Hi, we need a six-axis robot arm that can work beside people. It's for our catalogue customers: small workshops, labs and technical schools that load machines or teach on it, and do their own repairs. They should be able to swap a joint with hand tools. We expect 1,000 arms a year, and materials plus labour should stay near €6,000 each. We're a machine shop with an assembly room: two fitters, hand tools and an arbor press. There's about €300,000 for tooling on the whole arm.

It has to carry 7 kg, gripper included, with the load's centre up to 50 mm from the tool face. Reach is at least 700 mm from the shoulder axis to the last wrist joint. Every joint should do 200°/s and turn 300° either way, except the elbow, where 140° will do. It should come back to a point within 0.05 mm. Keep it under 26 kg so that two people can lift it onto its stand. Workshops are dusty and things get splashed, so IP54. It must notice a bump and stop. If power goes, no resting joint may sink more than 1°, and service must be able to free a dead joint by hand.

The stand has four M8 bolts on a 148 mm circle, and two 6 mm dowels 146.64 mm apart on a line 10 mm off centre. Grippers bolt to ISO 9409-1-50-4-M6 and plug in with an eight-pole M8 cable: 24 V at 0.8 A, four digital lines and two analogue. Our control cabinet gives 48 V DC and CAN, 200 W on average and 2 kW for a moment.

# The design

**What 7 kg asks of each joint**

1. Links of 368 and 316 mm, with 102.5 mm from J5 to J6, give a reach of 786.5 mm. The tool face lies 94 mm beyond J6's centre, so the load's centre can be 144 mm out. It is then √(102.5² + 144²) = 177 mm from J4 and 368 + 316 + 177 = 861 mm from J2.

   | Joint | Load, 69 N | With the arm's own weight (estimate) | Reducer, lasting |
   |---|---|---|---|
   | J2 | 59 Nm | 112 Nm | 140 Nm |
   | J3 | 34 Nm | 50 Nm | 140 Nm |
   | J4 | 12.1 Nm | 13.6 Nm | 14 Nm |
   | J5 | 9.9 Nm | 10.3 Nm | 14 Nm |

   J1 stands upright and J6 carries a centred load, so gravity doesn't turn them. They need torque for acceleration only.

**Two joint sizes for six axes**

2. I make three large modules for J1 to J3 and three small ones for J4 to J6. One size would halve the die-casting tools, but the large reducer and motor weigh 1.9 kg more than the small ones. Three of them in the wrist add 5.7 kg, which makes 28.9 kg and breaks the 26 kg limit. The small reducer can't serve J3, which needs 50 Nm. Bought joint actuators would spend much of the €6,000 on another maker's assembly work, so I buy reducers and motors and build the modules.

3. Each module is a T: output at one end of the barrel, cap at the other, and a side branch for its neighbour. The same housing then serves three places in the arm.

4. The gearing is strain wave, size 25 at 120:1 and size 14 at 100:1, with a crossed-roller output bearing inside. A planetary gearbox with 3 arcminutes of play would let the load move 0.75 mm at 861 mm; the target is 0.05 mm. The output is the circular spline, so the rotor turns 121 or 101 times per joint turn.
   - Speed: 4,500 rpm × 6 / 121 = 223°/s, and 4,000 × 6 / 101 = 237.6°/s, set to 237.
   - Motor torque at 70% efficiency: J2 needs 112 / (121 × 0.7) = 1.3 Nm of 1.6. J4 needs 0.19 Nm of 0.4.

**An elbow that folds past the upper arm**

5. The forearm runs 121.5 mm beside the upper arm, which leaves 40.5 mm between the tubes. With both in one plane and the elbow folded 140°, straight tubes would run into each other as far as 118 mm from the elbow axis.

6. A hollow elbow bend makes the quarter turn from the elbow's output to the forearm and narrows from Ø116 to Ø75, with a 4.5 mm wall. Its inside is over 100 mm wide behind an Ø80 opening, so no steel core can be drawn. It is cast in A356 on a sand core and heat treated.

7. The links are extruded 6063 tubes, Ø87 with a 3.5 mm wall and Ø75 with a 4 mm wall, bonded and dowelled to turned flanges. The brake's 315 Nm at J2 (point 12) puts about 20 MPa into the upper tube's bored end. J1's brake bends the tube sideways, which can put up to three times that at the edge of its dowel hole. Length is then a saw cut, with no casting tool for either link.

**Turning 300° without breaking wires**

8. Slip rings allow endless turning, which nobody asked for, and they wear. Instead four wires run through a tube in each joint's hollow centre: two for 48 V and two for CAN. A rubber grip holds them at the front and a clip on the drive board at the back. The twist spreads along the tube, 145 mm long in the large joints and 110 mm in the small ones, and a slack loop feeds it.

9. The peak is 2,000 W / 48 V = 42 A. The base socket is rated 50 A, the large terminals 57 A, and the wires are 2.5 mm² to J3. The wrist gets 0.75 mm² behind a 10 A fuse. A small board in the tool end makes the gripper's 24 V and its six signals, so eight more wires don't have to pass six joints.

10. Each joint has its own drive board. Current shunts are meant to sense bumps, but don't yet do so well enough; a touch skin would add cost and wiring. A 19-bit encoder reads the output itself: one step at 861 mm is 0.010 mm.

**Holding a dead arm**

11. A spring pushes a hardened stop into a six-armed star on the rotor, and a small solenoid holds it clear while there is power. Holding takes 8 V on average across 72 Ω, or 0.9 W. The free travel is at most 60° / 101 = 0.6° at a small joint. Four arms would give 0.9° and, with the slip of point 12 added, miss the target by 0.3°.

12. A star fixed to the rotor would stop it dead from 4,500 rpm. So the star is gripped between two linings and slips. In the large joints, 250 N × 0.35 × 2 faces × 14.9 mm = 2.6 Nm, which is 315 Nm at the joint and 2.8 times J2's static load. In the small ones, 0.436 Nm gives 44 Nm.

13. The stop's pin stands up through the board. With the cap off, a fingertip frees the joint.

**Joints that come apart with a spanner**

14. Outside flanges with through bolts are easy to reach but widen every joint. Instead ten hex screws stand in the branch. The neighbour's flange drops over their heads through keyholes, twists 10° and is tightened through a gap of 5.2 mm (large) or 4.7 mm (small). At 4 Nm an M4 pulls about 5 kN, so friction holds 10 × 5 kN × 0.15 × 49 mm = 368 Nm, above the brake's 315. But a clutch set a tenth high gives 347, and scatter in the preload can use up the rest, so the lowest preload has to be worked out before release. One radial fitted screw sets the angle. A sliding ring then covers the gap and a rubber band keeps it there.

15. The upper arm's tube is narrower than its screw circle, so a key reaches plain socket screws beside it. Rubber collars cover them. The forearm's two ends use keyholes as well, tightened through a 4 mm gap that a rubber band then covers.

**Making**

- Housings: 3,000 of each size a year. Milling a large one would start from about 5 kg of aluminium, so both are die-cast in A380 with draft and 0.6 mm of stock, then machined in three set-ups. Reducer pilot, shaft seal and front bearing share one set-up, so the rotor runs true to the gear.
- Base, flanges, seal carriers, tube hubs, rear plates and tool end: turned, milled and drilled aluminium, our own trade and free of tooling. Output flanges are 7075.
- Rotor shafts: C45, turned, milled, hardened under the seal and ground. Wire tubes: drawn stainless, sawn and ground.
- Brake: spring-steel stars, and stainless clutch plates and spring seats, all laser-cut; stops turned from 42CrMo4; brackets milled from 7075.
- Caps in PC-ABS, sliding rings in acetal and wire bushes in TPU: injection moulded. Bands and collars: compression-moulded rubber. Cap gaskets: die-cut foam.
- Boards: etched and reflowed FR4.
- Bought: reducers, motors, bearings, seals, springs, linings, solenoids, encoders, connectors and screws.

**Assembly and service**

1. Fit front bearing, snap ring and stator in the housing. Press in the finished rotor and close it with the rear plate.
2. Add shaft seal, reducer, seal carrier, output flange and wire tube.
3. Fit the brake, choosing the shim for the slip torque, then motor encoder, board, output encoder and harness.
4. Bolt down the base and couple J1, J2, upper arm, J3, bend, forearm and wrist in turn, joining the harness at each. Tighten each turning joint with its ring parked, then slide ring and band home.
5. Couple the tool end, close the caps, calibrate.

To swap a joint, open the caps, disconnect the harness, push band and ring (or collar) aside, take out the radial screw and undo the coupling screws.

**Check against the brief**

- Payload: to be tested. The static sums hold for J2, J3 and J5. For J4 that isn't shown: its 3% to spare rests on an estimate of the arm's own weight, so the wrist must be weighed before release. Farther out the load must fall: 5.7 kg at 100 mm, 4.7 kg at 150 mm.
- Reach: met, 786.5 mm against 700.
- Speed: met by motor speed and ratio, 223 and 237°/s against 200; loaded moves to be tested.
- Travel: missed by J2 on the stand, met by the others. Each joint on its own turns ±360°, the elbow ±158°. There are no mechanical stops; the controller sets the limits. It must also keep the elbow off the stand, which bars J2 from passing straight down, and near the elbow's end the wrist off the shoulder. A question to the buyer: may J2 stay under 180° either way from upright, since J1 can turn the arm to the far side?
- Return within 0.05 mm: to be tested.
- Mass: met, 23.2 kg against 26.
- IP54: to be tested. Every joint has lip seals, an O-ring and a cap gasket.
- Bump sensing: missed. Current sees a bump only through the gear's friction, and at 223°/s the load passes at 3.4 m/s. Beside people, a monitored safety function must cap speed and force at values that pass contact measurements to ISO/TS 15066; this costs cycle time. Those values have still to be worked out, and so has a second channel to watch them, since each drive board has only one controller.
- Sinking without power: to be tested. The star meets its stop within 0.6°, but without friction a fully loaded joint then slips farther. With a clutch set a tenth low, at 39.6 Nm, J4 sinks 60° / 101 × 39.6 / (39.6 − 13.6) = 0.90° in all, and J2 60° / 121 × 283.5 / (283.5 − 112) = 0.82°, plus the fall while the stop rises. J4 has only 0.10° left for that fall and its added slip, which have still to be calculated. Four-armed stars would let J4 sink 90° / 101 × 44 / (44 − 13.6) = 1.3° even with its clutch at full torque. The total under full load, and whether the stop drops into the narrower gaps between six arms, are to be tested.
- Freeing by hand: met, but the cap must come off and someone must hold the arm.
- Stand, tool flange and gripper plug: met, with four 8.5 mm holes on 148 mm, two 6 mm dowel holes 146.64 mm apart and 10 mm off centre, four M6 on 50 mm, and eight poles for 24 V and six signals. The tool board's circuit is to be tested.
- Cabinet: 48 V and CAN met; the 42 A peak is within the socket's 50 A. The 200 W average is to be tested.
- Joint swap, and assembly by two fitters: hand tools and a small press suffice by design; times to be tested. At about 1,700 hours a year each, two fitters have 3.4 hours per arm, for over 400 screws and standoffs. That this is enough isn't shown; the hours must be worked out first.
- €6,000 and €300,000: not costed; quotes for parts and tools must settle both before release. Two shared module sizes, die-cast housings, extruded links, the simple brake and untooled turned parts serve them.
- Life of the twisting wires: to be tested.

The model below has no cap on speed and force yet, and the arm can't be released without one; J2's range in it is still ±360° and must be cut once the buyer has answered.

design.py (build123d, millimetres) builds the pieces and their assembly, and ends with product, the parts list, where each made piece names the folder of its shop programs. Its other words: bodies: what moves as one, the first standing still; joins: how the copies of a body hold; joints: a tree, each at 0 in the pose drawn; holds_by: the pair that keeps a setting, or hand, or load; stops: copies that meet at the end of a range; couples: gears, screws, belts and cables; cables: drawn only; order: each copy with the way it comes from, and how far; show: about six seconds of the product at work; stands: false if it is held, hung or bolted down; mounted: what a wall, door or bench holds; yearly: how many are made in a year; spec: the ratings, loads, sizes and flows of such a product; drives: what moves each axis; tools: tool points with their payload; unit: two parts of one bought reducer or screw. Part 1 of 3:

FILE: design.py
"""Six-axis collaborative arm for 7 kg: three large and three small joint modules, two tubes, a base and a tool end."""
import math
from functools import cache
from types import SimpleNamespace

from build123d import *


# ---------------------------------------------------------------- axes and pose
SHOULDER_HEIGHT, UPPER_ARM, FOREARM = 122, 368, 316
WRIST_OFFSET, TOOL_FACE = 121.5, 94
SHOULDER_ANGLE, ELBOW_ANGLE, WRIST_1_ANGLE, WRIST_2_ANGLE = -45, 97.5, -37.5, 44  # from the upright arm
TRAVEL, ELBOW_TRAVEL = 360, 158
PAYLOAD = 7  # with its centre up to 50 from the tool face; J4's reducer sets the load diagram: 5.7 kg at 100, 4.7 kg at 150

# ---------------------------------------------------------------- screws and fits
PITCH = {2: 0.4, 2.5: 0.45, 3: 0.5, 4: 0.7, 6: 1.0, 8: 0.5}  # M8 is the tool socket's panel thread
CLEAR = {2: 2.4, 2.5: 2.9, 3: 3.4, 4: 4.5}
HEAD = {2: 3.8, 2.5: 4.5, 3: 5.5, 4: 7}
KEY = {2: 1.5, 2.5: 2, 3: 2.5, 4: 3}
COUNTERBORE = {2.5: 5, 3: 6, 4: 7.6}
COUNTERSINK = 6.9  # ISO 10642 M3
PILOT_PLAY, COUPLING_PLAY, BOND_PLAY, TUBE_PLAY, RING_PLAY = 0.04, 0.1, 0.06, 0.04, 0.5
BEARING_GRIP, CLOSE_PLAY, PIN_PLAY = 0.01, 0.01, 0.02  # a pressed bearing ring, a ground centring seat, and a dowel or fitted screw that slides
RUBBER_FIT, BAND_STRETCH = 0.03, 1  # the share by which a soft bush is under or over size, and the bands' undersize
SEAL_GRIP, SEAL_LIP = 0.2, 0.3  # a free lip seal is so much larger than its bore and smaller than its shaft
WASHER = {2.5: (2.7, 6, 0.5), 3: (3.2, 7, 0.5), 4: (4.3, 9, 0.8)}  # nylon: bore, outside, thickness
CAPTIVE_WASHER = {3: (6, 0.5), 4: (8, 0.8)}  # hardened, ISO 7092: outside, thickness
SHOULDER, SHOULDER_HOLE = {2.5: (3, 4), 3: (4, 5)}, 3  # of a fitted screw: across and long; and the depth of its reamed hole in a flange
LOCATING_FLOAT = 0.3  # the slot for that shoulder is so much longer than wide: the screw clocks a flange and lets it seat
PIN = (3, 8)  # the dowels that clock the arms' flanges and the tool body
LEAD_IN = 0.4
SHORT_M4 = 14  # one length for the socket screws of the large rear plates, the large splines and the upper arm

# ---------------------------------------------------------------- common to both module sizes
SLANT = 15  # of the rim under the cap
FLARE, FLARE_HEIGHT = 1, 6
BEAD, BEAD_HEIGHT, SKIRT = 2.4, 3.5, 2
CAP_LIFT = 0.8
GASKET, GASKET_GAP = 3, 2  # closed-cell foam, squeezed by a third
CAP_DRAFT, CORE_DRAFT, RIB_DRAFT, BOSS_DRAFT = 1.2, 1.2, 0.8, 2.5
CAST_STOCK = 0.6
COUPLING_ANGLES = [30, 60, 90, 120, 150, 210, 240, 270, 300, 330]  # from the locating screw
TWIST = 10  # seats the screw heads in their keyholes
POCKETS = 12  # between the ribs of a branch
GEAR_SINK, O_RING, O_RING_GAP, SPLINE_PILOT = 1, 1.5, 1.2, 1.5
SEAL_WIDTH, SPRING_HEIGHT, LEDGE = 4, 1.5, 1.5  # the ledge lies behind the front bearing
HUB_DISC, HUB_BOSS, HUB_SCREWS = 3, 5, 3
BUSH_WALL, BUSH_GRIP, BUSH_LIP, GRIP_LENGTH = 1.5, 2.5, 1.2, 8
SOLENOID_D, SOLENOID_LEVELS, SOLENOID_FOOT, PLUNGER_D, PLUNGER_PLAY = 13, (0.5, 11), 1.5, 4, 0.2  # levels are over the deck
STOP_D, STOP_HEIGHT, STOP_LEVEL, STOP_PLAY, BRAKE_STROKE = 11, 3, 11.5, 0.1, 3
STOP_NECK, RELEASE_PIN, RELEASE_HOLE = (5, 17.3), (3, 29), 4.5  # across, and the level of its top; the hole is in the board
BRACKET_D, BRACKET_EAR, BRACKET_EARS, BRACKET_WAIST, LEAD_NOTCH = 17, 6, 19, 13, (3, 4)
BRACKET_SINK, BRACKET_STEP, BRACKET_ROOF, BRACKET_TOP = 1, 17.5, 20.5, 24
STAR_LEVEL, STAR_THICK, STAR_ARMS, STAR_GAP = 15, 1.5, 6, 0.7
SPRING_SEAT, SHIM, CLUTCH_SPRING, CLUTCH_PLATE, LINING = 3, 0.5, 4.5, 1, 0.8  # the clutch's stack from below
LINING_LEVELS = (STAR_LEVEL - LINING, STAR_LEVEL + STAR_THICK)
PLATE_LEVELS = (LINING_LEVELS[0] - CLUTCH_PLATE, LINING_LEVELS[1] + LINING)
SHIM_LEVEL = PLATE_LEVELS[0] - CLUTCH_SPRING - SHIM
SPACER, BOARD = 25, 1.6
READER, READER_GAP, MOTOR_DISC = (5, 6, 2), 0.6, 2.4
OUTPUT_DISC, OUTPUT_HUB, SET_SCREW, TUBE_STEP, TUBE_FLAT = 1.4, 3, (2, 3), 0.4, 0.2
WAY_HALF, NOTCH_CORNER, LEAD_SLIT = 7, 3.5, 3  # the notches for wires in plate and board
SIGNAL_WIRE, BRAKE_WIRE, WIRE_GAP, WIRE_BEND = 1, 0.9, 0.4, 3.2  # bends in diameters
CLIP_WIDTH, CLIP_WALL, CLIP_TAB = 6, 1, 4.2  # the tab runs from the loop's bore to the screw
BRAKE_PLUG, CAN_PLUG, POWER_PLUG, IO_PLUG = (6, 4.5, 8), (7.2, 5.8, 4.2), (16, 7.9, 9.4), (7.2, 13.2, 4.2)  # PH, GH, VH and GH series, mated
BRAKE_PITCH, CAN_PITCH, POWER_PITCH = 2, 1.25, 3.96
TERMINAL_PINS, POWER_PINS = (5.08, 1.5), (5.7, 1.7)  # the large terminal's two rows, and the tool plug's row behind its middle: distance and hole
MOUTH = 0.38  # of a terminal's height


class Module:
    """The sizes of one joint module. Its frame: z along the barrel toward the cap, x along the branch."""

    def __init__(m, **sizes):
        vars(m).update(sizes)
        m.gear_face = GEAR_SINK - m.end
        m.gear_seat = m.gear_face + m.gear_length
        m.spline_face = m.gear_face - m.spline_length
        m.flange_face = -m.mate - m.recess
        m.flange_height = m.spline_face + SPLINE_PILOT - m.flange_face
        m.carrier_height = m.gear_face + m.mate - m.spanner_gap
        m.web_top = m.gear_seat + O_RING_GAP + m.wall
        m.front_bearing = m.gear_seat + 1
        m.ledge = m.front_bearing + m.bearing[2]
        m.snap_level = m.front_bearing - m.snap_ring[1]
        m.seal_floor = m.snap_level - LEDGE
        m.hub_end = m.seal_floor - SEAL_WIDTH - 0.5
        m.wave_face = m.spline_face + 2.5
        m.wave_floor = m.wave_face + m.wave_screw[0] + 0.5
        m.shaft_front = m.wave_floor + m.wave_screw[1] / 2
        m.rear_bearing = m.plate_seat - m.plate_pilot + 0.5
        m.deck = m.plate_seat + m.plate_thick
        m.board_level = m.deck + SPACER
        m.shaft_rear = m.board_level - READER[2] - READER_GAP
        m.output_disc = m.board_level + BOARD + READER[2] + READER_GAP
        m.clip_level = m.deck + PLATE_LEVELS[1] + CLUTCH_PLATE
        m.clip_top = m.clip_level + m.clip[1]
        m.tube_d = m.tube[0] - TUBE_PLAY
        m.tube_seat = m.tube[0] - TUBE_STEP
        m.tube_rear = m.output_disc + OUTPUT_DISC + OUTPUT_HUB + BUSH_GRIP + 0.2
        m.star_tip = m.solenoid_at - STOP_NECK[0] / 2 - STAR_GAP
        m.motor_row = m.motor_plug_at[1] + m.motor_plug[0] / 2 - 2.5
        m.gear_angles = [(k + 0.5) * 360 / m.gear_screws for k in range(m.gear_screws)]
        m.plate_angles = [side * (180 / m.gear_screws + quarter) % 360 for side in (1, -1) for quarter in (0, 90)]


LARGE = Module(
    name="Large", radius=59, branch=58, blend=3, end=60, mate=71.5, face=69, rim=47, top=82,
    crease=(-27, -56, 0.75), band=5, band_radius=58.2,
    cap_wall=3, cap_roof=3.6, cap_edge=9, cap_circle=96, cap_angles=[45, 135, 225, 315], cap_well=11, cap_floor=78, standoff=45,
    locating_screw=(3, 10),
    wall=3.5, rib=2.8, boss=7.2, screw=4, recess=7, flange_d=110, coupling_circle=98, coupling_screw=14, keyhole=8.6,
    spanner_gap=5.2, carrier_d=112.7, carrier_sink=5.2, output_seal=92,
    ratio=120, gear_d=110, gear_length=22, gear_circle=102, gear_screws=12, gear_screw=30, o_ring=92,  # size 25 hat gear
    spline_d=85, spline_length=10, spline_pilot=67, spline_circle=77, spline_screws=12, spline_screw=SHORT_M4,
    wave_d=61, wave_circle=19.5, wave_screw=(3, 12),
    bearing=(25, 37, 7), snap_ring=(38.2, 1.5, 2.3), shaft_seal=40, shaft_bore=14, shoulder_d=28.5, magnet_seat=32, shaft_end=24, flats=21.5,
    bearing_spring=(31.6, 36.4, 0.7),  # its preload beats the wave generator's thrust
    stator_d=85, stator_bore=53, stack=30, stack_level=-20, winding=7,
    plate_seat=22, plate_pilot=3, plate_thick=8, plate_d=109, plate_circle=96, plate_screw=SHORT_M4, lead_hole=(36, 9.5),
    clutch_d=35, shim=(25, 35), clutch_spring=(24.5, 32, 0.45), star_arm=(8, 2.2), clip=(22.9, 1.2, 3, 4.4),  # DIN 471: groove, thickness, back, lugs
    tube=(12, 10), tube_bearing=(12, 18, 4), hub_d=36, hub_boss=17, hub_circle=26,
    solenoid_at=30, motor_disc=44, output_disc_d=32, board_d=106, spacer_circle=94, spacer_angles=[30, 150, 210, 330],
    way=51, power_wire=2.6, motor_wire=2.2, slack_loop=16, brake_plug_at=(-10, 45),
    terminal=(15, 20.3, 20), terminal_at=[(34, 0, 0), (-35, -9, 110), (-24, 6, 180)],  # x, y and the way that the mouths look
    can_at=[(45, -15.7, 55), (-45, 7, 60)], motor_plug=(21, 18.3, 8.2), motor_plug_at=(0, -33.5, -90), motor_pins=(5.5, 2.8),  # MR60: pitch and hole
)
SMALL = Module(
    name="Small", radius=38.5, branch=37.5, blend=2, end=44, mate=54.5, face=48, rim=30.5, top=59,
    crease=(-24, -40.5, 0.6), band=4.5, band_radius=37.7,
    cap_wall=2.2, cap_roof=2.2, cap_edge=3, cap_circle=62, cap_angles=[60, 180, 300], cap_well=8, cap_floor=56.5, standoff=40,
    locating_screw=(2.5, 8),
    wall=3, rib=2.2, boss=6.2, screw=3, recess=5, flange_d=71, coupling_circle=62, coupling_screw=12, keyhole=6.8,
    spanner_gap=4.7, carrier_d=72.1, carrier_sink=3.9, output_seal=56,
    ratio=100, gear_d=70, gear_length=16.5, gear_circle=64, gear_screws=8, gear_screw=25, o_ring=56,  # size 14 hat gear
    spline_d=50, spline_length=7, spline_pilot=38, spline_circle=44, spline_screws=8, spline_screw=12,
    wave_d=35, wave_circle=13, wave_screw=(2, 8),
    bearing=(17, 26, 5), snap_ring=(27, 1.2, 1.75), shaft_seal=28, shaft_bore=9, shoulder_d=19.4, magnet_seat=21, shaft_end=16, flats=14.5,
    bearing_spring=(21.2, 25.4, 0.3),
    stator_d=50, stator_bore=31, stack=14, stack_level=-14, winding=5,
    plate_seat=8, plate_pilot=2.5, plate_thick=6, plate_d=70, plate_circle=59, plate_screw=12, lead_hole=(20.5, 7),
    clutch_d=25, shim=(17, 24), clutch_spring=(16.5, 22, 0.25), star_arm=(4, 2), clip=(15.2, 1, 2.2, 3.7),
    tube=(8, 6), tube_bearing=(8, 12, 3.5), hub_d=27, hub_boss=12, hub_circle=18.5,
    solenoid_at=20.5, motor_disc=28, output_disc_d=22, board_d=68, spacer_circle=56, spacer_angles=[40, 140, 220, 320],
    way=32, power_wire=1.6, motor_wire=1.4, slack_loop=8.5, brake_plug_at=(-8, 26.5),
    terminal=(7.6, 7, 9), terminal_at=[(22, 0, 0), (-22.5, -3, 90)],
    can_at=[(22.5, -9, 22), (-14.2, -6, 100)], motor_plug=(14, 12, 5.5), motor_plug_at=(0, -20.5, -90), motor_pins=(3.5, 1.8),  # MR30
)
GROOVE_PITCH, GROOVE_WIDTH, GROOVE_DEPTH, GROOVES = 6, 3, 1.5, 17  # on the large cap
FIELD = {-12: 21, -6: 31, 0: 38, 6: 44, 12: 48}  # groove: half the length of the plain field that breaks it
SHORT_GROOVES, SHORT_REACH = (30, 36), 27  # these end before the screw wells
FACET_EDGE, FACET_ANGLE = 27, 28  # on the small cap

# ---------------------------------------------------------------- base
BASE_D, BASE_RIM, NECK_D = 170, 22, 119.5
BASE_TOP = SHOULDER_HEIGHT - LARGE.mate
BOSS_WIDTH, BOSS_HEIGHT, BOSS_FACE, BOSS_ROOT = 42, 42, 83, 7
BOLT_CIRCLE, BOLT_HOLE, BOLT_WELL, BOLT_SEAT = 148, 8.5, 15, 12
DOWEL, DOWEL_SPAN, DOWEL_OFFSET, DOWEL_WELL = 6, 146.64, 10, 9
BASE_BORE, BASE_FLOOR = 80, 5  # the bore leaves the liquid gasket a land of 4 inside the keyholes
SOCKET_HEIGHT, SOCKET_HOLE, SOCKET_PLATE, SOCKET_SCREWS = 22, 22, (33, 2.5), 26
SOCKET_NECK, SOCKET_CAP = (24, 14), (30, 10, 17)  # cap: across, long, its end from the boss

# ---------------------------------------------------------------- arms
UPPER_TUBE, UPPER_BORE, UPPER_SPIGOT = 87, 80, (81, 24)  # bore and spigot
UPPER_PIN, FORE_PIN, FORE_SLOT = 12, 5, (2.3, 8, 1.35)  # the dowels from the tubes' ends; the slot's depth, length and corner
COLLAR = [(58, 0), (58, 3), (56, 12), (50.5, 20.5), (47, 30)]  # radius, height
COLLAR_WALL, COLLAR_GRIP, COLLAR_LIP = 3, 0.9, (3, 0.5)  # the lip lies in a groove of the tube
BEND_REACH, BEND_CORNER = 68, 5.5
BEND_OFFSET = LARGE.face + SMALL.mate + SMALL.face - WRIST_OFFSET  # of the forearm from the bend's large face
BEND_SECTIONS = {0: 116, 15: 112.5, 30: 104.5, 45: 93.5, 60: 83.5, 75: 77, 90: 75}  # angle: diameter
BEND_WALL, BEND_RINGS = 4.5, ((80, 19), (50, 16))  # the rings' bore and depth
FORE_TUBE, FORE_BAND = 75, 5
FORE_BORE, FORE_SPIGOT, FORE_NECK, FORE_LEDGE = 67, (68, 20), (48, 38), 0.5
FORE_WEB = 9  # from the tube's end; it carries the arm's bending from the spigot to the neck

# ---------------------------------------------------------------- tool end: ISO 9409-1-50-4-M6
TOOL_D, TOOL_SPIGOT, TOOL_RECESS = 75, (63, 7), (31.5, 8)
TOOL_CIRCLE, TOOL_THREAD, TOOL_DOWEL = 50, (6, 6), (6, 6)
TOOL_SOCKET_AT, TOOL_FLAT, TOOL_SOCKET_TIP, TOOL_CAP = 72, (36.5, 12), 49, (12.5, 8.5)
ADAPTER, ADAPTER_BORE, ADAPTER_SCREWS = 11, 46, 12
TOOL_BORE, TOOL_LEDGE, TOOL_WELL = 54, 80, (40, 83)
TOOL_BOARD_D, TOOL_BOARD_CIRCLE = 52, 45.5
TOOL_BOARD_ANGLES, TOOL_PLUG_ANGLES, TOOL_PLUG_AT, IO_PLUG_AT = [0, 120, 240], (-60, 60), 13, 12
TOOL_RELIEF = 12  # in the shelf, round the power plug's pins
TOOL_BODY = TOOL_FACE - SMALL.mate - ADAPTER


# ================================================================ sketches and features that many pieces share
def tan(degrees):
    return math.tan(math.radians(degrees))


def polar(radius, degrees):
    return radius * math.cos(math.radians(degrees)), radius * math.sin(math.radians(degrees))


def circle_of(diameter, angles):
    return [polar(diameter / 2, a) for a in angles]


def evenly(count, first=0):
    return [first + k * 360 / count for k in range(count)]


def chamfered(corners):
    """The outline through corners (r, z); a third number chamfers that corner."""
    outline = []
    for k, (r, z, *size) in enumerate(corners):
        for other in (corners[k - 1], corners[(k + 1) % len(corners)]) if size else ():
            share = size[0] / math.dist((r, z), other[:2])
            outline.append((r + (other[0] - r) * share, z + (other[1] - z) * share))
        outline += [] if size else [(r, z)]
    return outline


def section(corners):
    """Half the section of a round piece."""
    with BuildSketch(Plane.XZ) as sketch:
        with BuildLine():
            Polyline(*chamfered(corners), close=True)
        make_face()
    return sketch.sketch


def turned(corners):
    with BuildPart() as part:
        revolve(section(corners), Axis.Z)
    return part.part


def ring(bore, outside, low, high):
    return turned([(bore / 2, low), (outside / 2, low), (outside / 2, high), (bore / 2, high)])


def tap_drill(size, depth):
    """Diameter and depth of the hole for a thread of that depth."""
    return size - PITCH[size], depth + 1.6 * PITCH[size]


def thread_depth(size, engaged):
    return round(engaged + 1.6 * PITCH[size], 1)


@cache
def blind_hole(diameter, depth):
    return turned([(0, 0), (diameter / 2, 0), (diameter / 2, -depth), (0, -depth - diameter / 2 / tan(59))])


@cache
def tapped_hole(size, depth):
    core, drilled = tap_drill(size, depth)
    return turned([(0, 0), (size / 2, 0), (size / 2, -depth), (core / 2, -depth), (core / 2, -drilled), (0, -drilled - core / 2 / tan(59))])


def rim_plane(m, lift=0):
    return Plane((0, 0, m.rim + lift), x_dir=(1, 0, tan(SLANT)), z_dir=(-tan(SLANT), 0, 1))


def oval(m, radius, lift):
    """A circle round the barrel, as it lies in a plane parallel to the slanted rim."""
    with BuildSketch(rim_plane(m, lift)) as sketch:
        Ellipse(radius * math.hypot(1, tan(SLANT)), radius)
    return sketch.sketch


def branch_place(m):
    """The coupling on a branch: z points out of its face, x to the locating screw."""
    return Location(Plane((m.face, 0, 0), x_dir=(0, 0, 1), z_dir=(1, 0, 0)))


def coupling_thread(m):
    return thread_depth(m.screw, m.coupling_screw - m.recess)


def locating_place(m):
    """Where the locating screw's head bears, in a coupling's frame."""
    return Location(Plane((m.branch - 0.3, 0, -m.recess / 2), x_dir=(0, 1, 0), z_dir=(1, 0, 0)))


def locating_seat(m):
    """The locating screw's spot face, and under its head a slot along the coupling's axis."""
    size = m.locating_screw[0]
    with BuildPart() as cut:
        Cylinder(HEAD[size] / 2 + 0.1, 3, align=(Align.CENTER, Align.CENTER, Align.MIN))
        with BuildSketch():
            SlotCenterToCenter(LOCATING_FLOAT, SHOULDER[size][0], rotation=90)
        extrude(amount=-SHOULDER[size][1])
    return cut.part


@cache
def coupling_seat(m, depth=None):
    """What is machined out of a coupling face: recess, ten threads, and the locating screw's seat."""
    r = m.flange_d / 2
    with BuildPart() as cut:
        revolve(section([(0, -m.recess), (r, -m.recess), (r, -LEAD_IN), (r + LEAD_IN, 0), (0, 0)]), Axis.Z)
        with Locations(*[(x, y, -m.recess) for x, y in circle_of(m.coupling_circle, COUPLING_ANGLES)]):
            add(tapped_hole(m.screw, depth or coupling_thread(m)))
        with Locations(locating_place(m)):
            add(locating_seat(m))
    return cut.part


def keyhole(m):
    """One keyhole, with its screw on the x axis."""
    r = m.coupling_circle / 2
    with BuildSketch() as sketch:
        with BuildLine() as path:
            CenterArc((0, 0), r, 0, TWIST)
        SlotArc(path.edges()[0], CLEAR[m.screw])
        with Locations(polar(r, TWIST)):
            Circle(m.keyhole / 2)
    return sketch.sketch


def keyholes(m):
    with BuildSketch() as sketch:
        with Locations(*[Rot(0, 0, a) for a in COUPLING_ANGLES]):
            add(keyhole(m))
    return sketch.sketch


def locating_thread(m):
    size, length = m.locating_screw
    return thread_depth(size, length - (m.branch - 0.3 - m.flange_d / 2))


def locating_hole(m):
    """The radial thread in a flange whose face lies at z = 0, behind a reamed seat for the screw's shoulder."""
    size = m.locating_screw[0]
    with BuildPart() as cut:
        with Locations(radial((m.flange_d - COUPLING_PLAY) / 2, m.recess / 2)):
            add(tapped_hole(size, locating_thread(m)))
            add(blind_hole(SHOULDER[size][0], SHOULDER_HOLE))
    return cut.part


def radial(radius, level):
    """A place on the outside of a round piece, with z pointing out along its x."""
    return Location(Plane((radius, 0, level), z_dir=(1, 0, 0)))


# ================================================================ housing
def crease_body(m):
    """All that lies above the arched crease, which ramps down to the barrel's waist."""
    peak, foot, step = m.crease

    def loop(radius, level, arch=0):
        points = [Vector(*polar(radius, a), level + arch * math.sin(math.radians(a)) ** 2) for a in evenly(24, 7.5)]
        return Wire([Edge.make_spline(points, periodic=True, parameters=list(range(25)))])

    return Solid.make_loft([loop(m.radius - 8, -m.end - 8), loop(m.radius - 2 * step, foot - 3, peak - foot),
                            loop(m.radius + step, foot + 3, peak - foot), loop(m.radius + 6, m.top + 10)], ruled=True)


@cache
def housing_skin(m):
    with BuildPart() as waist:
        add(ring(2 * (m.radius - m.crease[2]), 2 * m.radius + 0.4, -m.end - 2, 0))
        add(crease_body(m), mode=Mode.SUBTRACT)
        with BuildSketch(Plane.YZ):
            Circle(m.branch + m.blend + 0.4)
        extrude(amount=m.face, mode=Mode.SUBTRACT)
    with BuildPart() as skin:
        Cylinder(m.radius, 2 * m.top, rotation=(0, 0, 180))
        with BuildSketch(Plane.YZ):
            with Locations(Rot(0, 0, 270)):
                Circle(m.branch)
        extrude(amount=m.face + CAST_STOCK)
        fillet([e for e in skin.edges() if e.geom_type not in (GeomType.LINE, GeomType.CIRCLE)], m.blend)
        add(waist.part, mode=Mode.SUBTRACT)
        loft([oval(m, m.radius - 0.3, -FLARE_HEIGHT), oval(m, m.radius + FLARE, -2), oval(m, m.radius + FLARE - 0.1, 1)], ruled=True)
        split(bisect_by=rim_plane(m), keep=Keep.BOTTOM)
        split(bisect_by=Plane.XY.offset(-m.end - CAST_STOCK), keep=Keep.TOP)
    return skin.part


def wall_inside(m, z):
    """Radius of the barrel's inside at z."""
    return m.radius - m.cap_wall - (m.rim + m.radius * tan(SLANT) - z) * tan(CORE_DRAFT)


def sector(inner, outer, gap, corner, half=180 / POCKETS):
    """One pocket about the x axis, between two ribs that are gap thick."""
    with BuildSketch() as sketch:
        Circle(outer)
        Circle(inner, mode=Mode.SUBTRACT)
        tip = gap / 2 / math.sin(math.radians(half))
        Polygon((tip, 0), (tip + outer, -outer * tan(half)), (tip + outer, outer * tan(half)), align=None, mode=Mode.INTERSECT)
        fillet(sketch.vertices(), corner)
    return sketch.sketch


def pocket(m, inner, outer, gap):
    """A drafted pocket that sinks from the branch's face."""
    def outline(depth):
        less = (depth - m.recess) * tan(CORE_DRAFT + 0.3)
        return Pos(0, 0, -depth) * sector(inner + less, outer - less, gap + 2 * less, 1.8 - less)

    with BuildPart() as part:
        loft([outline(0), outline(0.7 * m.face)], ruled=True)
    return part.part


@cache
def wire_window(m):
    """The way for the harness: from the middle of the branch toward the cap, and through the barrel's wall."""
    def outline(depth):
        less = (depth - m.recess) * tan(BOSS_DRAFT)
        with BuildSketch(Plane.XY.offset(-depth)) as sketch:
            Circle(0.33 * m.branch - less)
            add(sector(0.25 * m.branch, 0.69 * m.branch - less, m.rib + 2 * less, 0.07 * m.branch - less, 360 / POCKETS))
        return sketch.sketch

    with BuildPart() as window:
        loft([branch_place(m) * outline(depth) for depth in (1, 0.5 * m.face)], ruled=True)
        Cylinder(wall_inside(m, m.web_top) - 0.5, 2 * m.top, rotation=(0, 0, 180), mode=Mode.SUBTRACT)
    return window.part


def gear_thread(m):
    return thread_depth(m.screw, m.gear_screw - m.gear_length - m.carrier_height + m.carrier_sink)


def plate_thread(m):
    return thread_depth(m.screw, m.plate_screw - m.plate_thick)


@cache
def housing_casting(m):
    """The die casting, with draft, and with stock on the faces that are machined."""
    s, steep, core = CAST_STOCK, tan(BOSS_DRAFT), tan(CORE_DRAFT)
    sleeve, seat, top = m.stator_d / 2, m.bearing[1] / 2, m.plate_seat + s
    hub, hub_top, web_face = seat + m.wall, m.ledge + LEDGE, m.gear_seat + O_RING_GAP
    with BuildPart() as room:  # round the motor sleeve, less the ribs that take the screws
        revolve(section([(wall_inside(m, m.top), m.top), (wall_inside(m, m.web_top), m.web_top, 1),
                         (sleeve + m.wall + (top - m.web_top) * core, m.web_top, 1), (sleeve + m.wall, top), (sleeve - s + 0.2, top),
                         (sleeve - s - 0.3, m.stack_level + s), (sleeve - 1.6, m.stack_level + s), (sleeve - 2.1, m.web_top, 0.8),
                         (hub + 0.2, m.web_top, 0.6), (hub, hub_top), (seat - LEDGE - s + 0.1, hub_top), (seat - LEDGE - s, m.ledge - s - 0.1),
                         (0, m.ledge - s - 0.1), (0, m.top)]), Axis.Z)
        for angle in m.gear_angles:
            high = top if angle in m.plate_angles else m.gear_seat + tap_drill(m.screw, gear_thread(m))[1] + 2.5
            half, low = m.boss / 2, m.web_top - 1
            foot = half + (high - low) * (tan(RIB_DRAFT) if angle in m.plate_angles else steep)
            with BuildSketch(Plane.YZ.rotated((0, 0, angle)).offset(sleeve + 1)):
                Polygon((-foot, low), (foot, low), (half, high), (-half, high), align=None)
            extrude(amount=m.radius - sleeve, mode=Mode.SUBTRACT)
    with BuildPart() as pockets:
        with Locations(*[branch_place(m) * Rot(0, 0, a) for a in evenly(POCKETS, 180 / POCKETS)]):
            add(pocket(m, 0.69 * m.branch + m.rib, m.branch - m.wall - 0.3, m.boss))
        with Locations(*[branch_place(m) * Rot(0, 0, a) for a in evenly(POCKETS, 180 / POCKETS)[1:-1]]):
            add(pocket(m, 0.33 * m.branch + m.rib, 0.69 * m.branch, m.rib))
        Cylinder(m.radius - 0.1, 2 * m.top, rotation=(0, 0, 180), mode=Mode.SUBTRACT)
    with BuildPart() as casting:
        add(housing_skin(m))
        add(room.part, mode=Mode.SUBTRACT)
        revolve(section([(0, -m.end - 1), (m.gear_d / 2 - s + 0.25, -m.end - 1), (m.gear_d / 2 - s - 0.35, m.gear_seat - s),
                         (m.o_ring / 2 + O_RING - s, m.gear_seat - s), (m.o_ring / 2 - 1, web_face + 0.3), (hub + 0.3, web_face + 0.3), (hub, m.hub_end),
                         (seat - s + 0.2, m.hub_end), (seat - s - 0.2, m.ledge - s), (0, m.ledge - s)]), Axis.Z, mode=Mode.SUBTRACT)
        with Locations(branch_place(m)):
            add(turned([(0, 1), (m.flange_d / 2 - s + 0.2, 1), (m.flange_d / 2 - s - 0.2, s - m.recess), (0, s - m.recess)]), mode=Mode.SUBTRACT)
        add(pockets.part, mode=Mode.SUBTRACT)
        add(wire_window(m), mode=Mode.SUBTRACT)
    return casting.part


def housing(m):
    gear, relief, sleeve, seat = m.gear_d / 2, m.o_ring / 2 + O_RING, m.stator_d / 2, (m.bearing[1] + BEARING_GRIP) / 2
    seal, web_face = m.shaft_seal / 2, m.gear_seat + O_RING_GAP
    with BuildPart() as part:
        add(housing_casting(m))
        # output end: face, pilot bore, seat and O-ring step for the reducer
        split(bisect_by=Plane.XY.offset(-m.end), keep=Keep.TOP)
        revolve(section([(relief - 5, -m.end), (gear + LEAD_IN, -m.end), (gear, LEAD_IN - m.end), (gear, m.gear_seat), (relief, m.gear_seat),
                         (relief, web_face), (relief - 5, web_face)]), Axis.Z, mode=Mode.SUBTRACT)
        with Locations(*[Pos(x, y, m.gear_seat) * Rot(180, 0, 0) for x, y in circle_of(m.gear_circle, m.gear_angles)]):
            add(tapped_hole(m.screw, gear_thread(m)), mode=Mode.SUBTRACT)
        # from the same end, so that the rotor runs true to the pilot: seats of shaft seal, snap ring and front bearing
        revolve(section([(0, m.hub_end), (seal + LEAD_IN, m.hub_end), (seal, m.hub_end + LEAD_IN), (seal, m.seal_floor), (seat + LEAD_IN, m.seal_floor), (seat, m.seal_floor + LEAD_IN),
                         (seat, m.ledge), (seat - LEDGE, m.ledge), (seat - LEDGE, m.ledge + LEDGE), (0, m.ledge + LEDGE)]), Axis.Z, mode=Mode.SUBTRACT)
        add(ring(seat, m.snap_ring[0], m.snap_level, m.front_bearing + 0.1), mode=Mode.SUBTRACT)
        # cap end: seats of rear plate and stator
        revolve(section([(0, m.plate_seat + 2), (m.plate_d / 2 + 0.5, m.plate_seat + 2), (m.plate_d / 2 + 0.5, m.plate_seat), (sleeve + LEAD_IN, m.plate_seat),
                         (sleeve, m.plate_seat - LEAD_IN), (sleeve, m.stack_level), (0, m.stack_level)]), Axis.Z, mode=Mode.SUBTRACT)
        with Locations(*[(x, y, m.plate_seat) for x, y in circle_of(m.plate_circle, m.plate_angles)]):
            add(tapped_hole(m.screw, plate_thread(m)), mode=Mode.SUBTRACT)
        # branch: face and coupling
        split(bisect_by=Plane.YZ.offset(m.face), keep=Keep.BOTTOM)
        with Locations(branch_place(m)):
            add(coupling_seat(m), mode=Mode.SUBTRACT)
    return part.part


# ================================================================ cap and gasket
def cap_dome(m, less=0, roof=0):
    """The cap's drafted cup; less takes a wall off its side, and roof one off its top."""
    low, high = m.rim - m.radius * tan(SLANT) - 6, m.top - roof
    radius = lambda z: m.radius + 0.1 - less - (z - m.rim) * tan(CAP_DRAFT)
    with BuildPart() as dome:
        revolve(section([(0, low), (radius(low), low), (radius(high), high), (0, high)]), Axis.Z)
        fillet(dome.edges().sort_by(Axis.Z)[-1], max(m.cap_edge - less, 1))
        for side in (1, -1) if m is SMALL else ():
            facet = Plane((0, side * FACET_EDGE, m.top), z_dir=(0, side * tan(FACET_ANGLE), 1))
            split(bisect_by=facet.offset(-less), keep=Keep.BOTTOM)
    return dome.part


def cap_grooves(m):
    with BuildSketch(Plane.XY.offset(m.top - GROOVE_DEPTH)) as sketch:
        for x in (GROOVE_PITCH * (k - GROOVES // 2) for k in range(GROOVES)):
            reach = SHORT_REACH if abs(x) in SHORT_GROOVES else m.radius
            for start, end in [(FIELD[x], reach), (-reach, -FIELD[x])] if x in FIELD else [(-reach, reach)]:
                with Locations((x, (start + end) / 2)):
                    SlotOverall(end - start, GROOVE_WIDTH, rotation=90)
    return sketch.sketch


def well_places(m):
    """The screw wells, with x the way that each opens: along the grooves of the large cap, outward on the small one."""
    return [Pos(*polar(m.cap_circle / 2, a)) * Rot(0, 0, a if m is SMALL else 90 if a < 180 else -90) for a in m.cap_angles]


def well_shape(width, low, high, lean):
    """A drafted slot that runs out along x."""
    with BuildPart() as part:
        with BuildSketch(Plane.XY.offset(low)):
            SlotCenterPoint((width, 0), (0, 0), width)
        extrude(amount=high - low, taper=-lean)
    return part.part


@cache
def cap_outside(m):
    """The solid that the mould's cavity forms."""
    seat = CAP_LIFT
    with BuildPart() as part:
        add(cap_dome(m))
        split(bisect_by=rim_plane(m, seat), keep=Keep.TOP)
        loft([oval(m, m.radius + BEAD, seat - SKIRT), oval(m, m.radius + BEAD - 0.2, seat + BEAD_HEIGHT - 1.6),
              oval(m, m.radius + BEAD - 1, seat + BEAD_HEIGHT - 0.6), oval(m, m.radius - 0.6, seat + BEAD_HEIGHT + 0.4)], ruled=True)
        if m is LARGE:
            extrude(cap_grooves(m), 2 * GROOVE_DEPTH, mode=Mode.SUBTRACT)
        with Locations(*well_places(m)):
            add(well_shape(m.cap_well - 0.4, m.cap_floor, m.top + 1, 3), mode=Mode.SUBTRACT)
    return part.part


@cache
def cap_inside(m):
    """The solid that the mould's core forms: the room, the gasket's seat and the screw holes."""
    foot, hole = m.deck + m.standoff, CLEAR[m.screw] / 2
    with BuildPart() as room:
        add(cap_dome(m, m.cap_wall, m.cap_roof))
        split(bisect_by=rim_plane(m, -0.5), keep=Keep.TOP)
        with Locations(*well_places(m)):
            add(well_shape(m.cap_well + m.cap_wall, foot, m.top, 10), mode=Mode.SUBTRACT)
        loft([oval(m, m.radius + FLARE + 0.25, CAP_LIFT - SKIRT - 1), oval(m, m.radius + FLARE + 0.1, GASKET_GAP)], ruled=True)
        with Locations(*circle_of(m.cap_circle, m.cap_angles)):
            add(turned([(0, foot - 1), (hole + 0.1, foot - 1), (hole, m.cap_floor), (0, m.cap_floor)]))
    return room.part


def cap(m):
    with BuildPart() as part:
        add(cap_outside(m))
        add(cap_inside(m), mode=Mode.SUBTRACT)
    return part.part


def gasket_radii(m):
    return m.radius + FLARE - 0.1, m.radius - m.cap_wall


def cap_gasket(m):
    with BuildPart() as part:
        with BuildSketch():
            for radius, mode in zip(gasket_radii(m), (Mode.ADD, Mode.SUBTRACT)):
                Ellipse(radius * math.hypot(1, tan(SLANT)), radius, mode=mode)
        extrude(amount=GASKET)
    return part.part


# ================================================================ output side of a module
def output_flange_profile(m):
    rim, hub, pilot = (m.flange_d - COUPLING_PLAY) / 2, m.spline_d / 2 + 0.4, (m.spline_pilot - PILOT_PLAY) / 2
    seat, well, bore = m.flange_height - SPLINE_PILOT, m.hub_d / 2 + 0.2, m.hub_boss / 2
    return [(well, 0, 0.3), (rim, 0, LEAD_IN), (rim, m.recess, 0.3), (hub, m.recess), (hub, seat, 0.2), (pilot, seat), (pilot, m.flange_height, 0.3),
            (bore, m.flange_height, 0.3), (bore, HUB_DISC, 0.3), (well, HUB_DISC)]


def spline_sink(m):
    return m.screw + 0.3


def output_flange(m):
    with BuildPart() as part:
        revolve(section(output_flange_profile(m)), Axis.Z)
        extrude(keyholes(m), m.recess, mode=Mode.SUBTRACT)
        with Locations(Rot(180, 0, 0)):
            with PolarLocations(m.spline_circle / 2, m.spline_screws):
                CounterBoreHole(CLEAR[m.screw] / 2, COUNTERBORE[m.screw] / 2, spline_sink(m))
        with PolarLocations(m.hub_circle / 2, HUB_SCREWS):
            Hole(3 / 2)
        add(locating_hole(m), mode=Mode.SUBTRACT)
    return part.part


def seal_carrier_profile(m):
    high, step, pilot = m.carrier_height, m.carrier_height - GEAR_SINK - 0.2, (m.gear_d - PILOT_PLAY) / 2
    lip, seat, floor = m.spline_d / 2 + 0.8, m.output_seal / 2, m.carrier_height - SEAL_WIDTH - 0.5
    return [(lip, 0, 0.3), (m.carrier_d / 2, 0, 0.3), (m.carrier_d / 2, step), (pilot, step), (pilot, high, 0.3), (seat, high, LEAD_IN), (seat, floor), (lip, floor)]


def seal_carrier(m):
    with BuildPart() as part:
        revolve(section(seal_carrier_profile(m)), Axis.Z)
        with Locations(*[Pos(x, y, 0) * Rot(180, 0, 0) for x, y in circle_of(m.gear_circle, m.gear_angles)]):
            CounterBoreHole(CLEAR[m.screw] / 2, COUNTERBORE[m.screw] / 2, m.carrier_sink)
    return part.part


def band_profile(bore, outside, width):
    return [(bore / 2, 0), (outside / 2, 0, 0.2), (outside / 2, width, 0.2), (bore / 2, width)]


def joint_band_profile(m):
    return band_profile(m.carrier_d - BAND_STRETCH, 2 * m.band_radius, m.band)


def sliding_ring_profile(m):
    width, bore = m.mate - m.end - m.band - 0.1, (m.carrier_d + RING_PLAY) / 2
    return [(bore + 0.07, 0), (m.band_radius, 0), (m.band_radius - 0.07, width), (bore, width)]


def tube_hub_profile(m):
    bore, boss = (m.tube_d + BOND_PLAY) / 2, (m.hub_boss - PILOT_PLAY) / 2
    return [(bore, 0, 0.3), (m.hub_d / 2, 0, 0.3), (m.hub_d / 2, HUB_DISC, 0.3), (boss, HUB_DISC), (boss, HUB_DISC + HUB_BOSS, LEAD_IN), (bore, HUB_DISC + HUB_BOSS, 0.3)]


def countersunk_hole(depth):
    sink = (COUNTERSINK - CLEAR[3]) / 2
    return turned([(0, 0), (COUNTERSINK / 2, 0), (CLEAR[3] / 2, -sink), (CLEAR[3] / 2, -depth), (0, -depth)])


def tube_hub(m):
    with BuildPart() as part:
        revolve(section(tube_hub_profile(m)), Axis.Z)
        with Locations(*[Pos(x, y, 0) * Rot(180, 0, 0) for x, y in circle_of(m.hub_circle, evenly(HUB_SCREWS))]):
            add(countersunk_hole(HUB_DISC), mode=Mode.SUBTRACT)
    return part.part


def tube_levels(m):
    """From the front end: the shoulder for the encoder ring, both ends of the flat for its screw, and the length."""
    hub = m.output_disc + OUTPUT_DISC
    return [z - m.flange_face for z in (m.output_disc, hub, hub + OUTPUT_HUB, m.tube_rear)]


def wire_tube(m):
    shoulder, low, high, length = tube_levels(m)
    bore, outside, seat = m.tube[1] / 2, m.tube_d / 2, (m.tube_seat - CLOSE_PLAY) / 2
    with BuildPart() as part:
        revolve(section([(bore, 0), (outside, 0), (outside, shoulder), (seat, shoulder), (seat, length), (bore, length)]), Axis.Z)
        with Locations((0, m.tube_seat / 2 - TUBE_FLAT, low)):
            Box(m.tube_seat, 1, high - low, align=(Align.CENTER, Align.MIN, Align.MIN), mode=Mode.SUBTRACT)
    return part.part


def wire_bush_profile(m):
    """A cap over the tube's rear end, which lies at z = 0; its lip keeps the wires off the cut edge."""
    grip, lip = m.tube_seat / 2 * (1 - RUBBER_FIT), m.tube[1] / 2 - 0.1
    return [(grip, -BUSH_GRIP, 0.3), (grip + BUSH_WALL, -BUSH_GRIP), (grip + BUSH_WALL - 0.1, BUSH_LIP, 0.4), (lip, BUSH_LIP, 0.5), (lip, 0), (grip, 0)]


# ================================================================ motor side of a module
def shaft_levels(m):
    """From the front end: bearing shoulder, magnet collar, end of the magnet seat, rear shoulder, end of the journal, flats, length."""
    levels = (m.ledge, m.stack_level, m.stack_level + m.stack + 1, m.rear_bearing,
              m.rear_bearing + m.bearing[2] + 1, m.deck + SHIM_LEVEL - SPRING_SEAT, m.shaft_rear)
    return [z - m.shaft_front for z in levels]


def rotor_shaft_profile(m, stock=0):
    front, collar, magnet, rear, journal_end, _, length = shaft_levels(m)
    journal = (m.bearing[0] + BEARING_GRIP) / 2 + stock
    shoulder, seat, end = m.shoulder_d / 2, (m.magnet_seat - BOND_PLAY) / 2, (m.shaft_end - BOND_PLAY) / 2
    bore, guide, guide_floor = m.shaft_bore / 2, (m.tube_bearing[1] - BEARING_GRIP) / 2, length - m.tube_bearing[2]
    return [(bore, 0, 0.2), (journal, 0, 0.3 + stock), (journal, front), (shoulder, front), (shoulder, collar - 2, 0.8), (seat + 1.2, collar - 2), (seat + 1.2, collar), (seat, collar),
            (seat, magnet, LEAD_IN), (shoulder, magnet), (shoulder, rear), (journal, rear), (journal, journal_end, 0.3 + stock), (end, journal_end), (end, length, 0.3),
            (guide, length, 0.3), (guide, guide_floor), (guide - 1, guide_floor), (guide - 1, guide_floor - 0.5), (bore, guide_floor - 0.5)]


def clip_groove(m):
    """Its two flanks, from the shaft's front end."""
    return m.clip_level - 0.1 - m.shaft_front, m.clip_top - m.shaft_front


def wave_thread(m):
    return thread_depth(m.wave_screw[0], m.wave_screw[1] / 2)


def rotor_shaft(m):
    *_, flats, length = shaft_levels(m)
    with BuildPart() as part:
        revolve(section(rotor_shaft_profile(m)), Axis.Z)
        add(ring(m.clip[0], m.shaft_end, *clip_groove(m)), mode=Mode.SUBTRACT)
        with BuildSketch(Plane.XY.offset(flats)):  # two flats drive the clutch plates
            with GridLocations(0, m.flats + 4, 1, 2):
                Rectangle(m.shaft_end, 4)
        extrude(amount=length - flats, mode=Mode.SUBTRACT)
        with Locations(*[Pos(x, y, 0) * Rot(180, 0, 0) for x, y in circle_of(m.wave_circle, evenly(4))]):
            add(tapped_hole(m.wave_screw[0], wave_thread(m)), mode=Mode.SUBTRACT)
    return part.part


def rear_plate_profile(m):
    pilot, seat = (m.stator_d - PILOT_PLAY) / 2, (m.bearing[1] + BEARING_GRIP) / 2
    floor = m.rear_bearing + m.bearing[2] + SPRING_HEIGHT - m.plate_seat
    return [(seat, -m.plate_pilot, LEAD_IN), (pilot, -m.plate_pilot, LEAD_IN), (pilot, 0), (m.plate_d / 2, 0, 0.3), (m.plate_d / 2, m.plate_thick, 0.3),
            (seat - 2.8, m.plate_thick, 0.3), (seat - 2.8, floor), (seat, floor)]


def bracket_screws(at=0):
    return [(side * BRACKET_EARS / 2, at) for side in (1, -1)]


def rear_plate_threads(m):
    """Size and places of the through threads: cap standoffs, board spacers, brake bracket."""
    return [(m.screw, circle_of(m.cap_circle, m.cap_angles)), (3, circle_of(m.spacer_circle, m.spacer_angles)), (3, bracket_screws(m.solenoid_at))]


def wire_notch(m, half=WAY_HALF):
    with BuildSketch() as sketch:
        with Locations((m.way - NOTCH_CORNER, 0)):
            RectangleRounded(m.radius, 2 * half, NOTCH_CORNER, align=(Align.MIN, Align.CENTER))
    return sketch.sketch


def rear_plate(m):
    with BuildPart() as part:
        revolve(section(rear_plate_profile(m)), Axis.Z)
        extrude(wire_notch(m), m.plate_thick, mode=Mode.SUBTRACT)
        with Locations(*circle_of(m.plate_circle, m.plate_angles)):
            Hole(CLEAR[m.screw] / 2)
        with Locations((0, -m.lead_hole[0])):  # the motor's leads slip in through the slit with their plug on
            Hole(m.lead_hole[1] / 2)
            Box(LEAD_SLIT, m.radius, 2 * m.plate_thick, align=(Align.CENTER, Align.MAX, Align.CENTER), mode=Mode.SUBTRACT)
        with BuildSketch(Plane.XY.offset(m.plate_thick)):  # this pocket takes the shear of the brake's blow
            with Locations((0, m.solenoid_at)):
                add(bracket_outline())
        extrude(amount=-BRACKET_SINK, mode=Mode.SUBTRACT)
        for size, places in rear_plate_threads(m):
            with Locations(*places):
                Hole(size / 2)
    return part.part


def star_outline(m):
    """Light, and with tapered arms that spring: the stop has to halt the star itself at once."""
    (root, tip), hub = m.star_arm, m.clutch_d / 2
    with BuildSketch() as sketch:
        Circle(hub)
        with PolarLocations(0, STAR_ARMS, 180 / STAR_ARMS):
            Polygon((hub - 0.6, -root / 2), (m.star_tip, -tip / 2), (m.star_tip, tip / 2), (hub - 0.6, root / 2), align=None)
        Circle(m.star_tip, mode=Mode.INTERSECT)
        fillet([v for v in sketch.vertices() if math.hypot(v.X, v.Y) < hub + 0.1], root / 2)
        fillet([v for v in sketch.vertices() if math.hypot(v.X, v.Y) > m.star_tip - 0.01], 0.6)
        Circle(m.shaft_end / 2 + 0.1, mode=Mode.SUBTRACT)
    return sketch.sketch


def brake_star(m):
    with BuildPart() as part:
        extrude(star_outline(m), STAR_THICK)
    return part.part


def clutch_plate_outline(m):
    with BuildSketch() as sketch:
        Circle(m.clutch_d / 2)
        with BuildSketch(mode=Mode.SUBTRACT):
            Circle(m.shaft_end / 2 + 0.1)
            Rectangle(2 * m.shaft_end, m.flats + 0.2, mode=Mode.INTERSECT)
    return sketch.sketch


def clutch_plate(m):
    """The star slips between the linings of two of these when the stop catches it at speed."""
    with BuildPart() as part:
        extrude(clutch_plate_outline(m), CLUTCH_PLATE)
    return part.part


def spring_seat(m):
    """Bridges the two ledges that the shaft's flats leave, and carries shim and clutch spring."""
    with BuildPart() as part:
        extrude(clutch_plate_outline(m), SPRING_SEAT)
    return part.part

def bracket_outline(less=0):
    """Its flat front looks toward the star."""
    ear, slant = BRACKET_EAR / 2 - less, math.degrees(math.acos((BRACKET_D - BRACKET_EAR) / BRACKET_EARS))
    with BuildSketch() as sketch:
        with BuildLine():
            right = CenterArc((BRACKET_EARS / 2, 0), ear, -90, 90 + slant)
            back = CenterArc((0, 0), BRACKET_D / 2 - less, slant, 180 - 2 * slant)
            left = CenterArc((-BRACKET_EARS / 2, 0), ear, 180 - slant, 90 + slant)
            for first, second in ((right, back), (back, left), (left, right)):
                Line(first @ 1, second @ 0)
        make_face()
    return sketch.sketch


def make_brake_bracket():
    """Its bores hold the solenoid and guide the stop, which leans on the wall right behind the blow; the plunger takes no side load."""
    can, guide, seat = SOLENOID_D / 2, STOP_D / 2, SOLENOID_LEVELS[1]
    with BuildPart() as part:
        with BuildSketch(Plane.XY.offset(-BRACKET_SINK)):
            add(bracket_outline(PILOT_PLAY / 2))
        extrude(amount=BRACKET_SINK + BRACKET_TOP)
        with BuildSketch(Plane.XY.offset(BRACKET_STEP)):
            with GridLocations(BRACKET_WAIST + BRACKET_D, 0, 2, 1):
                Rectangle(BRACKET_D, BRACKET_D)
        extrude(amount=BRACKET_TOP, mode=Mode.SUBTRACT)
        revolve(section([(0, -BRACKET_SINK), (can + LEAD_IN, -BRACKET_SINK), (can, LEAD_IN - BRACKET_SINK), (can, seat), (guide, seat), (guide, BRACKET_ROOF), (0, BRACKET_ROOF)]),
                Axis.Z, mode=Mode.SUBTRACT)
        with Locations((0, 0, LEAD_NOTCH[1])):
            Box(LEAD_NOTCH[0], BRACKET_D, BRACKET_D, align=(Align.CENTER, Align.MIN, Align.MAX), mode=Mode.SUBTRACT)
        Hole(RELEASE_PIN[0] / 2)
        with Locations(*bracket_screws()):
            Hole(CLEAR[3] / 2)
    return part.part


def brake_stop_profile():
    head, neck, pin, high = (STOP_D - STOP_PLAY) / 2, STOP_NECK[0] / 2, (RELEASE_PIN[0] - STOP_PLAY) / 2, RELEASE_PIN[1] - STOP_LEVEL
    collar = STOP_NECK[1] - STOP_LEVEL
    return [(0, 0), (head, 0, 0.2), (head, STOP_HEIGHT, 0.2), (neck, STOP_HEIGHT), (neck, collar, 0.3), (pin, collar), (pin, high, 0.3), (0, high)]


STOP_THREAD = thread_depth(3, STOP_HEIGHT)


def make_brake_stop():
    """Its pin stands up through the board: with the cap off, a fingertip on it frees the unpowered joint."""
    with BuildPart() as part:
        revolve(section(brake_stop_profile()), Axis.Z)
        with Locations(Rot(180, 0, 0)):
            add(tapped_hole(3, STOP_THREAD), mode=Mode.SUBTRACT)
    return part.part


def drive_board_outline(m):
    with BuildSketch() as sketch:
        Circle(m.board_d / 2)
        for angle, half in ((0, WAY_HALF), (-90, WAY_HALF), (90, NOTCH_CORNER + 0.5)):  # for harness, motor leads and brake leads
            add(wire_notch(m, half), rotation=angle, mode=Mode.SUBTRACT)
        with Locations(*[Rot(0, 0, a) * Pos(m.cap_circle / 2 + 5, 0) for a in m.cap_angles]):
            SlotCenterToCenter(10, HEAD[m.screw] + 2.5, mode=Mode.SUBTRACT)
        Circle(m.tube[0] / 2 + 1, mode=Mode.SUBTRACT)
        with Locations((0, m.solenoid_at)):
            Circle(RELEASE_HOLE / 2, mode=Mode.SUBTRACT)
    return sketch.sketch


def drive_board(m):
    with BuildPart() as part:
        extrude(drive_board_outline(m), BOARD)
        with Locations(*circle_of(m.spacer_circle, m.spacer_angles)):
            Hole(3.2 / 2)
        with Locations((0, m.motor_row)):
            with GridLocations(m.motor_pins[0], 0, 3, 1):
                Hole(m.motor_pins[1] / 2)
        for place in terminal_places(m)[:2] if m is LARGE else ():
            with Locations(place):
                with GridLocations(TERMINAL_PINS[0], m.terminal[1] / 2, 2, 2):
                    Hole(TERMINAL_PINS[1] / 2)
    return part.part


# ================================================================ base
def base_boss():
    """Neck and socket boss from above."""
    with BuildSketch() as sketch:
        Circle(NECK_D / 2)
        Rectangle(BOSS_FACE, BOSS_WIDTH, align=(Align.MIN, Align.CENTER))
        fillet([v for v in sketch.vertices() if 0 < v.X < BOSS_FACE - 1 and abs(v.Y) > 1], BOSS_ROOT)
    return sketch.sketch


BASE_COUPLING = Pos(0, 0, BASE_TOP) * Rot(0, 0, 90)
BASE_SOCKET = Location(Plane((BOSS_FACE, 0, SOCKET_HEIGHT), x_dir=(0, 1, 0), z_dir=(1, 0, 0)))
SOCKET_SCREW_PLACES = [(x * SOCKET_SCREWS / 2, y * SOCKET_SCREWS / 2) for x in (1, -1) for y in (1, -1)]
SOCKET_THREAD = thread_depth(3, 8 - SOCKET_PLATE[1])
BASE_THREAD = thread_depth(LARGE.screw, LARGE.coupling_screw - CAPTIVE_WASHER[LARGE.screw][1] - LARGE.recess)  # one of the ten ends over the socket's hole
BOLTS = circle_of(BOLT_CIRCLE, evenly(4, 45))
DOWELS = [(DOWEL_OFFSET, side * DOWEL_SPAN / 2) for side in (1, -1)]
BASE_PROFILE = [(0, 0), (BASE_D / 2, 0, 0.5), (BASE_D / 2, BOSS_HEIGHT), (NECK_D / 2, BOSS_HEIGHT), (NECK_D / 2, BASE_TOP, 0.5),
                (LARGE.flange_d / 2, BASE_TOP, LEAD_IN), (LARGE.flange_d / 2, BASE_TOP - LARGE.recess), (BASE_BORE / 2, BASE_TOP - LARGE.recess, 0.5),
                (BASE_BORE / 2, BASE_FLOOR), (0, BASE_FLOOR)]


def make_base():
    with BuildPart() as part:
        revolve(section(BASE_PROFILE), Axis.Z)
        with BuildSketch(Plane.XY.offset(BASE_RIM)):
            Circle(BASE_D)
            add(base_boss(), mode=Mode.SUBTRACT)
        extrude(amount=BOSS_HEIGHT - BASE_RIM, mode=Mode.SUBTRACT)
        split(bisect_by=Plane.YZ.offset(BOSS_FACE), keep=Keep.BOTTOM)
        with Locations(*[(x, y, BASE_RIM) for x, y in BOLTS]):
            CounterBoreHole(BOLT_HOLE / 2, BOLT_WELL / 2, BASE_RIM - BOLT_SEAT)
        with Locations(*[(x, y, BASE_RIM) for x, y in DOWELS]):
            CounterBoreHole(DOWEL / 2, DOWEL_WELL / 2, BASE_RIM - BOLT_SEAT)
        with Locations(BASE_COUPLING):
            add(coupling_seat(LARGE, BASE_THREAD), mode=Mode.SUBTRACT)
        with Locations(BASE_SOCKET):
            Hole(SOCKET_HOLE / 2, BOSS_FACE - BASE_BORE / 2 + 4)
            with Locations(*SOCKET_SCREW_PLACES):
                add(tapped_hole(3, SOCKET_THREAD), mode=Mode.SUBTRACT)
    return part.part


# ================================================================ upper arm, elbow bend and forearm
UPPER_LENGTH = UPPER_ARM - 2 * LARGE.face
FORE_LENGTH = FOREARM - BEND_REACH - SMALL.face - 2 * FORE_BAND


def tube_profile(outside, bore, spigot, length):
    seat, deep = spigot[0] / 2, spigot[1] + 1
    return [(seat, 0, 0.3), (outside / 2, 0, 0.2), (outside / 2, length, 0.2), (seat, length, 0.3), (seat, length - deep), (bore / 2, length - deep - 1), (bore / 2, deep + 1), (seat, deep)]


UPPER_TUBE_PROFILE = tube_profile(UPPER_TUBE, UPPER_BORE, UPPER_SPIGOT, UPPER_LENGTH)
COLLAR_GROOVES = (COLLAR[-1][1] - COLLAR_LIP[0], UPPER_LENGTH - COLLAR[-1][1])
UPPER_PINS = (UPPER_PIN, UPPER_LENGTH - UPPER_PIN)
FORE_TUBE_PROFILE = tube_profile(FORE_TUBE, FORE_BORE, FORE_SPIGOT, FORE_LENGTH)
FORE_BAND_PROFILE = band_profile(SMALL.flange_d - BAND_STRETCH, FORE_TUBE, FORE_BAND)


def make_upper_arm_tube():
    with BuildPart() as part:
        revolve(section(UPPER_TUBE_PROFILE), Axis.Z)
        for low in COLLAR_GROOVES:
            add(ring(UPPER_TUBE - 2 * COLLAR_LIP[1], UPPER_TUBE + 1, low, low + COLLAR_LIP[0]), mode=Mode.SUBTRACT)
        with Locations(*[radial(UPPER_TUBE / 2, z) for z in UPPER_PINS]):  # in line, under the collars: they set J3 parallel to J2
            Hole((PIN[0] + PIN_PLAY) / 2, PIN[1])
    return part.part


def make_forearm_tube():
    depth, length, corner = FORE_SLOT
    with BuildPart() as part:
        revolve(section(FORE_TUBE_PROFILE), Axis.Z)
        for end in (Plane.XY, Plane((0, 0, FORE_LENGTH), x_dir=(-1, 0, 0), z_dir=(0, 0, -1))):  # the flanges' dowels run in these slots and set J4 parallel to J3
            with BuildSketch(end):
                RectangleRounded(FORE_SPIGOT[0] / 2 + depth, PIN[0] + PIN_PLAY, corner, align=(Align.MIN, Align.CENTER))
            extrude(amount=length, mode=Mode.SUBTRACT)
    return part.part


def make_forearm_band():
    return turned(FORE_BAND_PROFILE)


def upper_flange_profile():
    rim, spigot, high = (LARGE.flange_d - COUPLING_PLAY) / 2, (UPPER_SPIGOT[0] - BOND_PLAY) / 2, LARGE.recess + UPPER_SPIGOT[1]
    bore = UPPER_SPIGOT[0] / 2 - 4.5
    return [(bore, 0, 0.5), (rim, 0, LEAD_IN), (rim, LARGE.recess, 0.3), (spigot, LARGE.recess), (spigot, high, 1), (bore, high, 0.5)]


def make_upper_arm_flange():
    with BuildPart() as part:
        revolve(section(upper_flange_profile()), Axis.Z)
        with Locations(*circle_of(LARGE.coupling_circle, COUPLING_ANGLES)):
            Hole(CLEAR[LARGE.screw] / 2)
        add(locating_hole(LARGE), mode=Mode.SUBTRACT)
        with Locations(radial(UPPER_SPIGOT[0] / 2, LARGE.recess + UPPER_PIN)):
            Hole(PIN[0] / 2, PIN[1])
    return part.part


def make_collar():
    foot, knee, belly, waist, neck = COLLAR
    tube, inside = UPPER_TUBE / 2 - COLLAR_GRIP, [(r - COLLAR_WALL, z - z / 20) for r, z in COLLAR[:4]]
    grip, lip = tube - COLLAR_LIP[1], neck[1] - COLLAR_LIP[0]
    with BuildPart() as part:
        with BuildSketch(Plane.XZ):
            with BuildLine():
                Polyline(inside[1], (inside[0][0] + 0.1, 0), (foot[0] + 0.1, 0), knee)
                ThreePointArc(knee, belly, waist)
                RadiusArc(waist, neck, 25)
                Polyline(neck, (grip, neck[1]), (grip, lip), (tube, lip), (tube + 0.1, lip - 2), inside[3])
                ThreePointArc(inside[3], inside[2], inside[1])
            make_face()
        revolve(axis=Axis.Z)
    return part.part


def forearm_flange_profile():
    rim, spigot, plate = (SMALL.flange_d - COUPLING_PLAY) / 2, (FORE_SPIGOT[0] - BOND_PLAY) / 2, SMALL.recess + FORE_LEDGE
    neck, bore, shoulder = FORE_NECK[0] / 2, FORE_NECK[1] / 2, SMALL.recess + FORE_BAND
    high = shoulder + FORE_SPIGOT[1]
    return [(bore, 0, 0.5), (rim, 0, LEAD_IN), (rim, plate), (neck, plate), (neck, shoulder - FORE_LEDGE), (rim, shoulder - FORE_LEDGE), (rim, shoulder), (spigot, shoulder),
            (spigot, high, 1), (spigot - 3.5, high, 0.5), (spigot - 3.5, shoulder + FORE_WEB), (bore, shoulder + FORE_WEB, 0.5)]


def make_forearm_flange():
    with BuildPart() as part:
        revolve(section(forearm_flange_profile()), Axis.Z)
        extrude(keyholes(SMALL), SMALL.recess + FORE_LEDGE, mode=Mode.SUBTRACT)
        add(locating_hole(SMALL), mode=Mode.SUBTRACT)
        with Locations(radial(FORE_SPIGOT[0] / 2, SMALL.recess + FORE_BAND + FORE_PIN)):
            add(blind_hole(*PIN), mode=Mode.SUBTRACT)
    return part.part


BEND_END = Location(Plane((BEND_REACH, 0, -BEND_OFFSET), x_dir=(0, 0, 1), z_dir=(1, 0, 0)))
BEND_PIVOT = Vector(LARGE.branch + BEND_CORNER, 0, FORE_TUBE / 2 + BEND_CORNER - BEND_OFFSET)
BEND_STOCK = 1.5
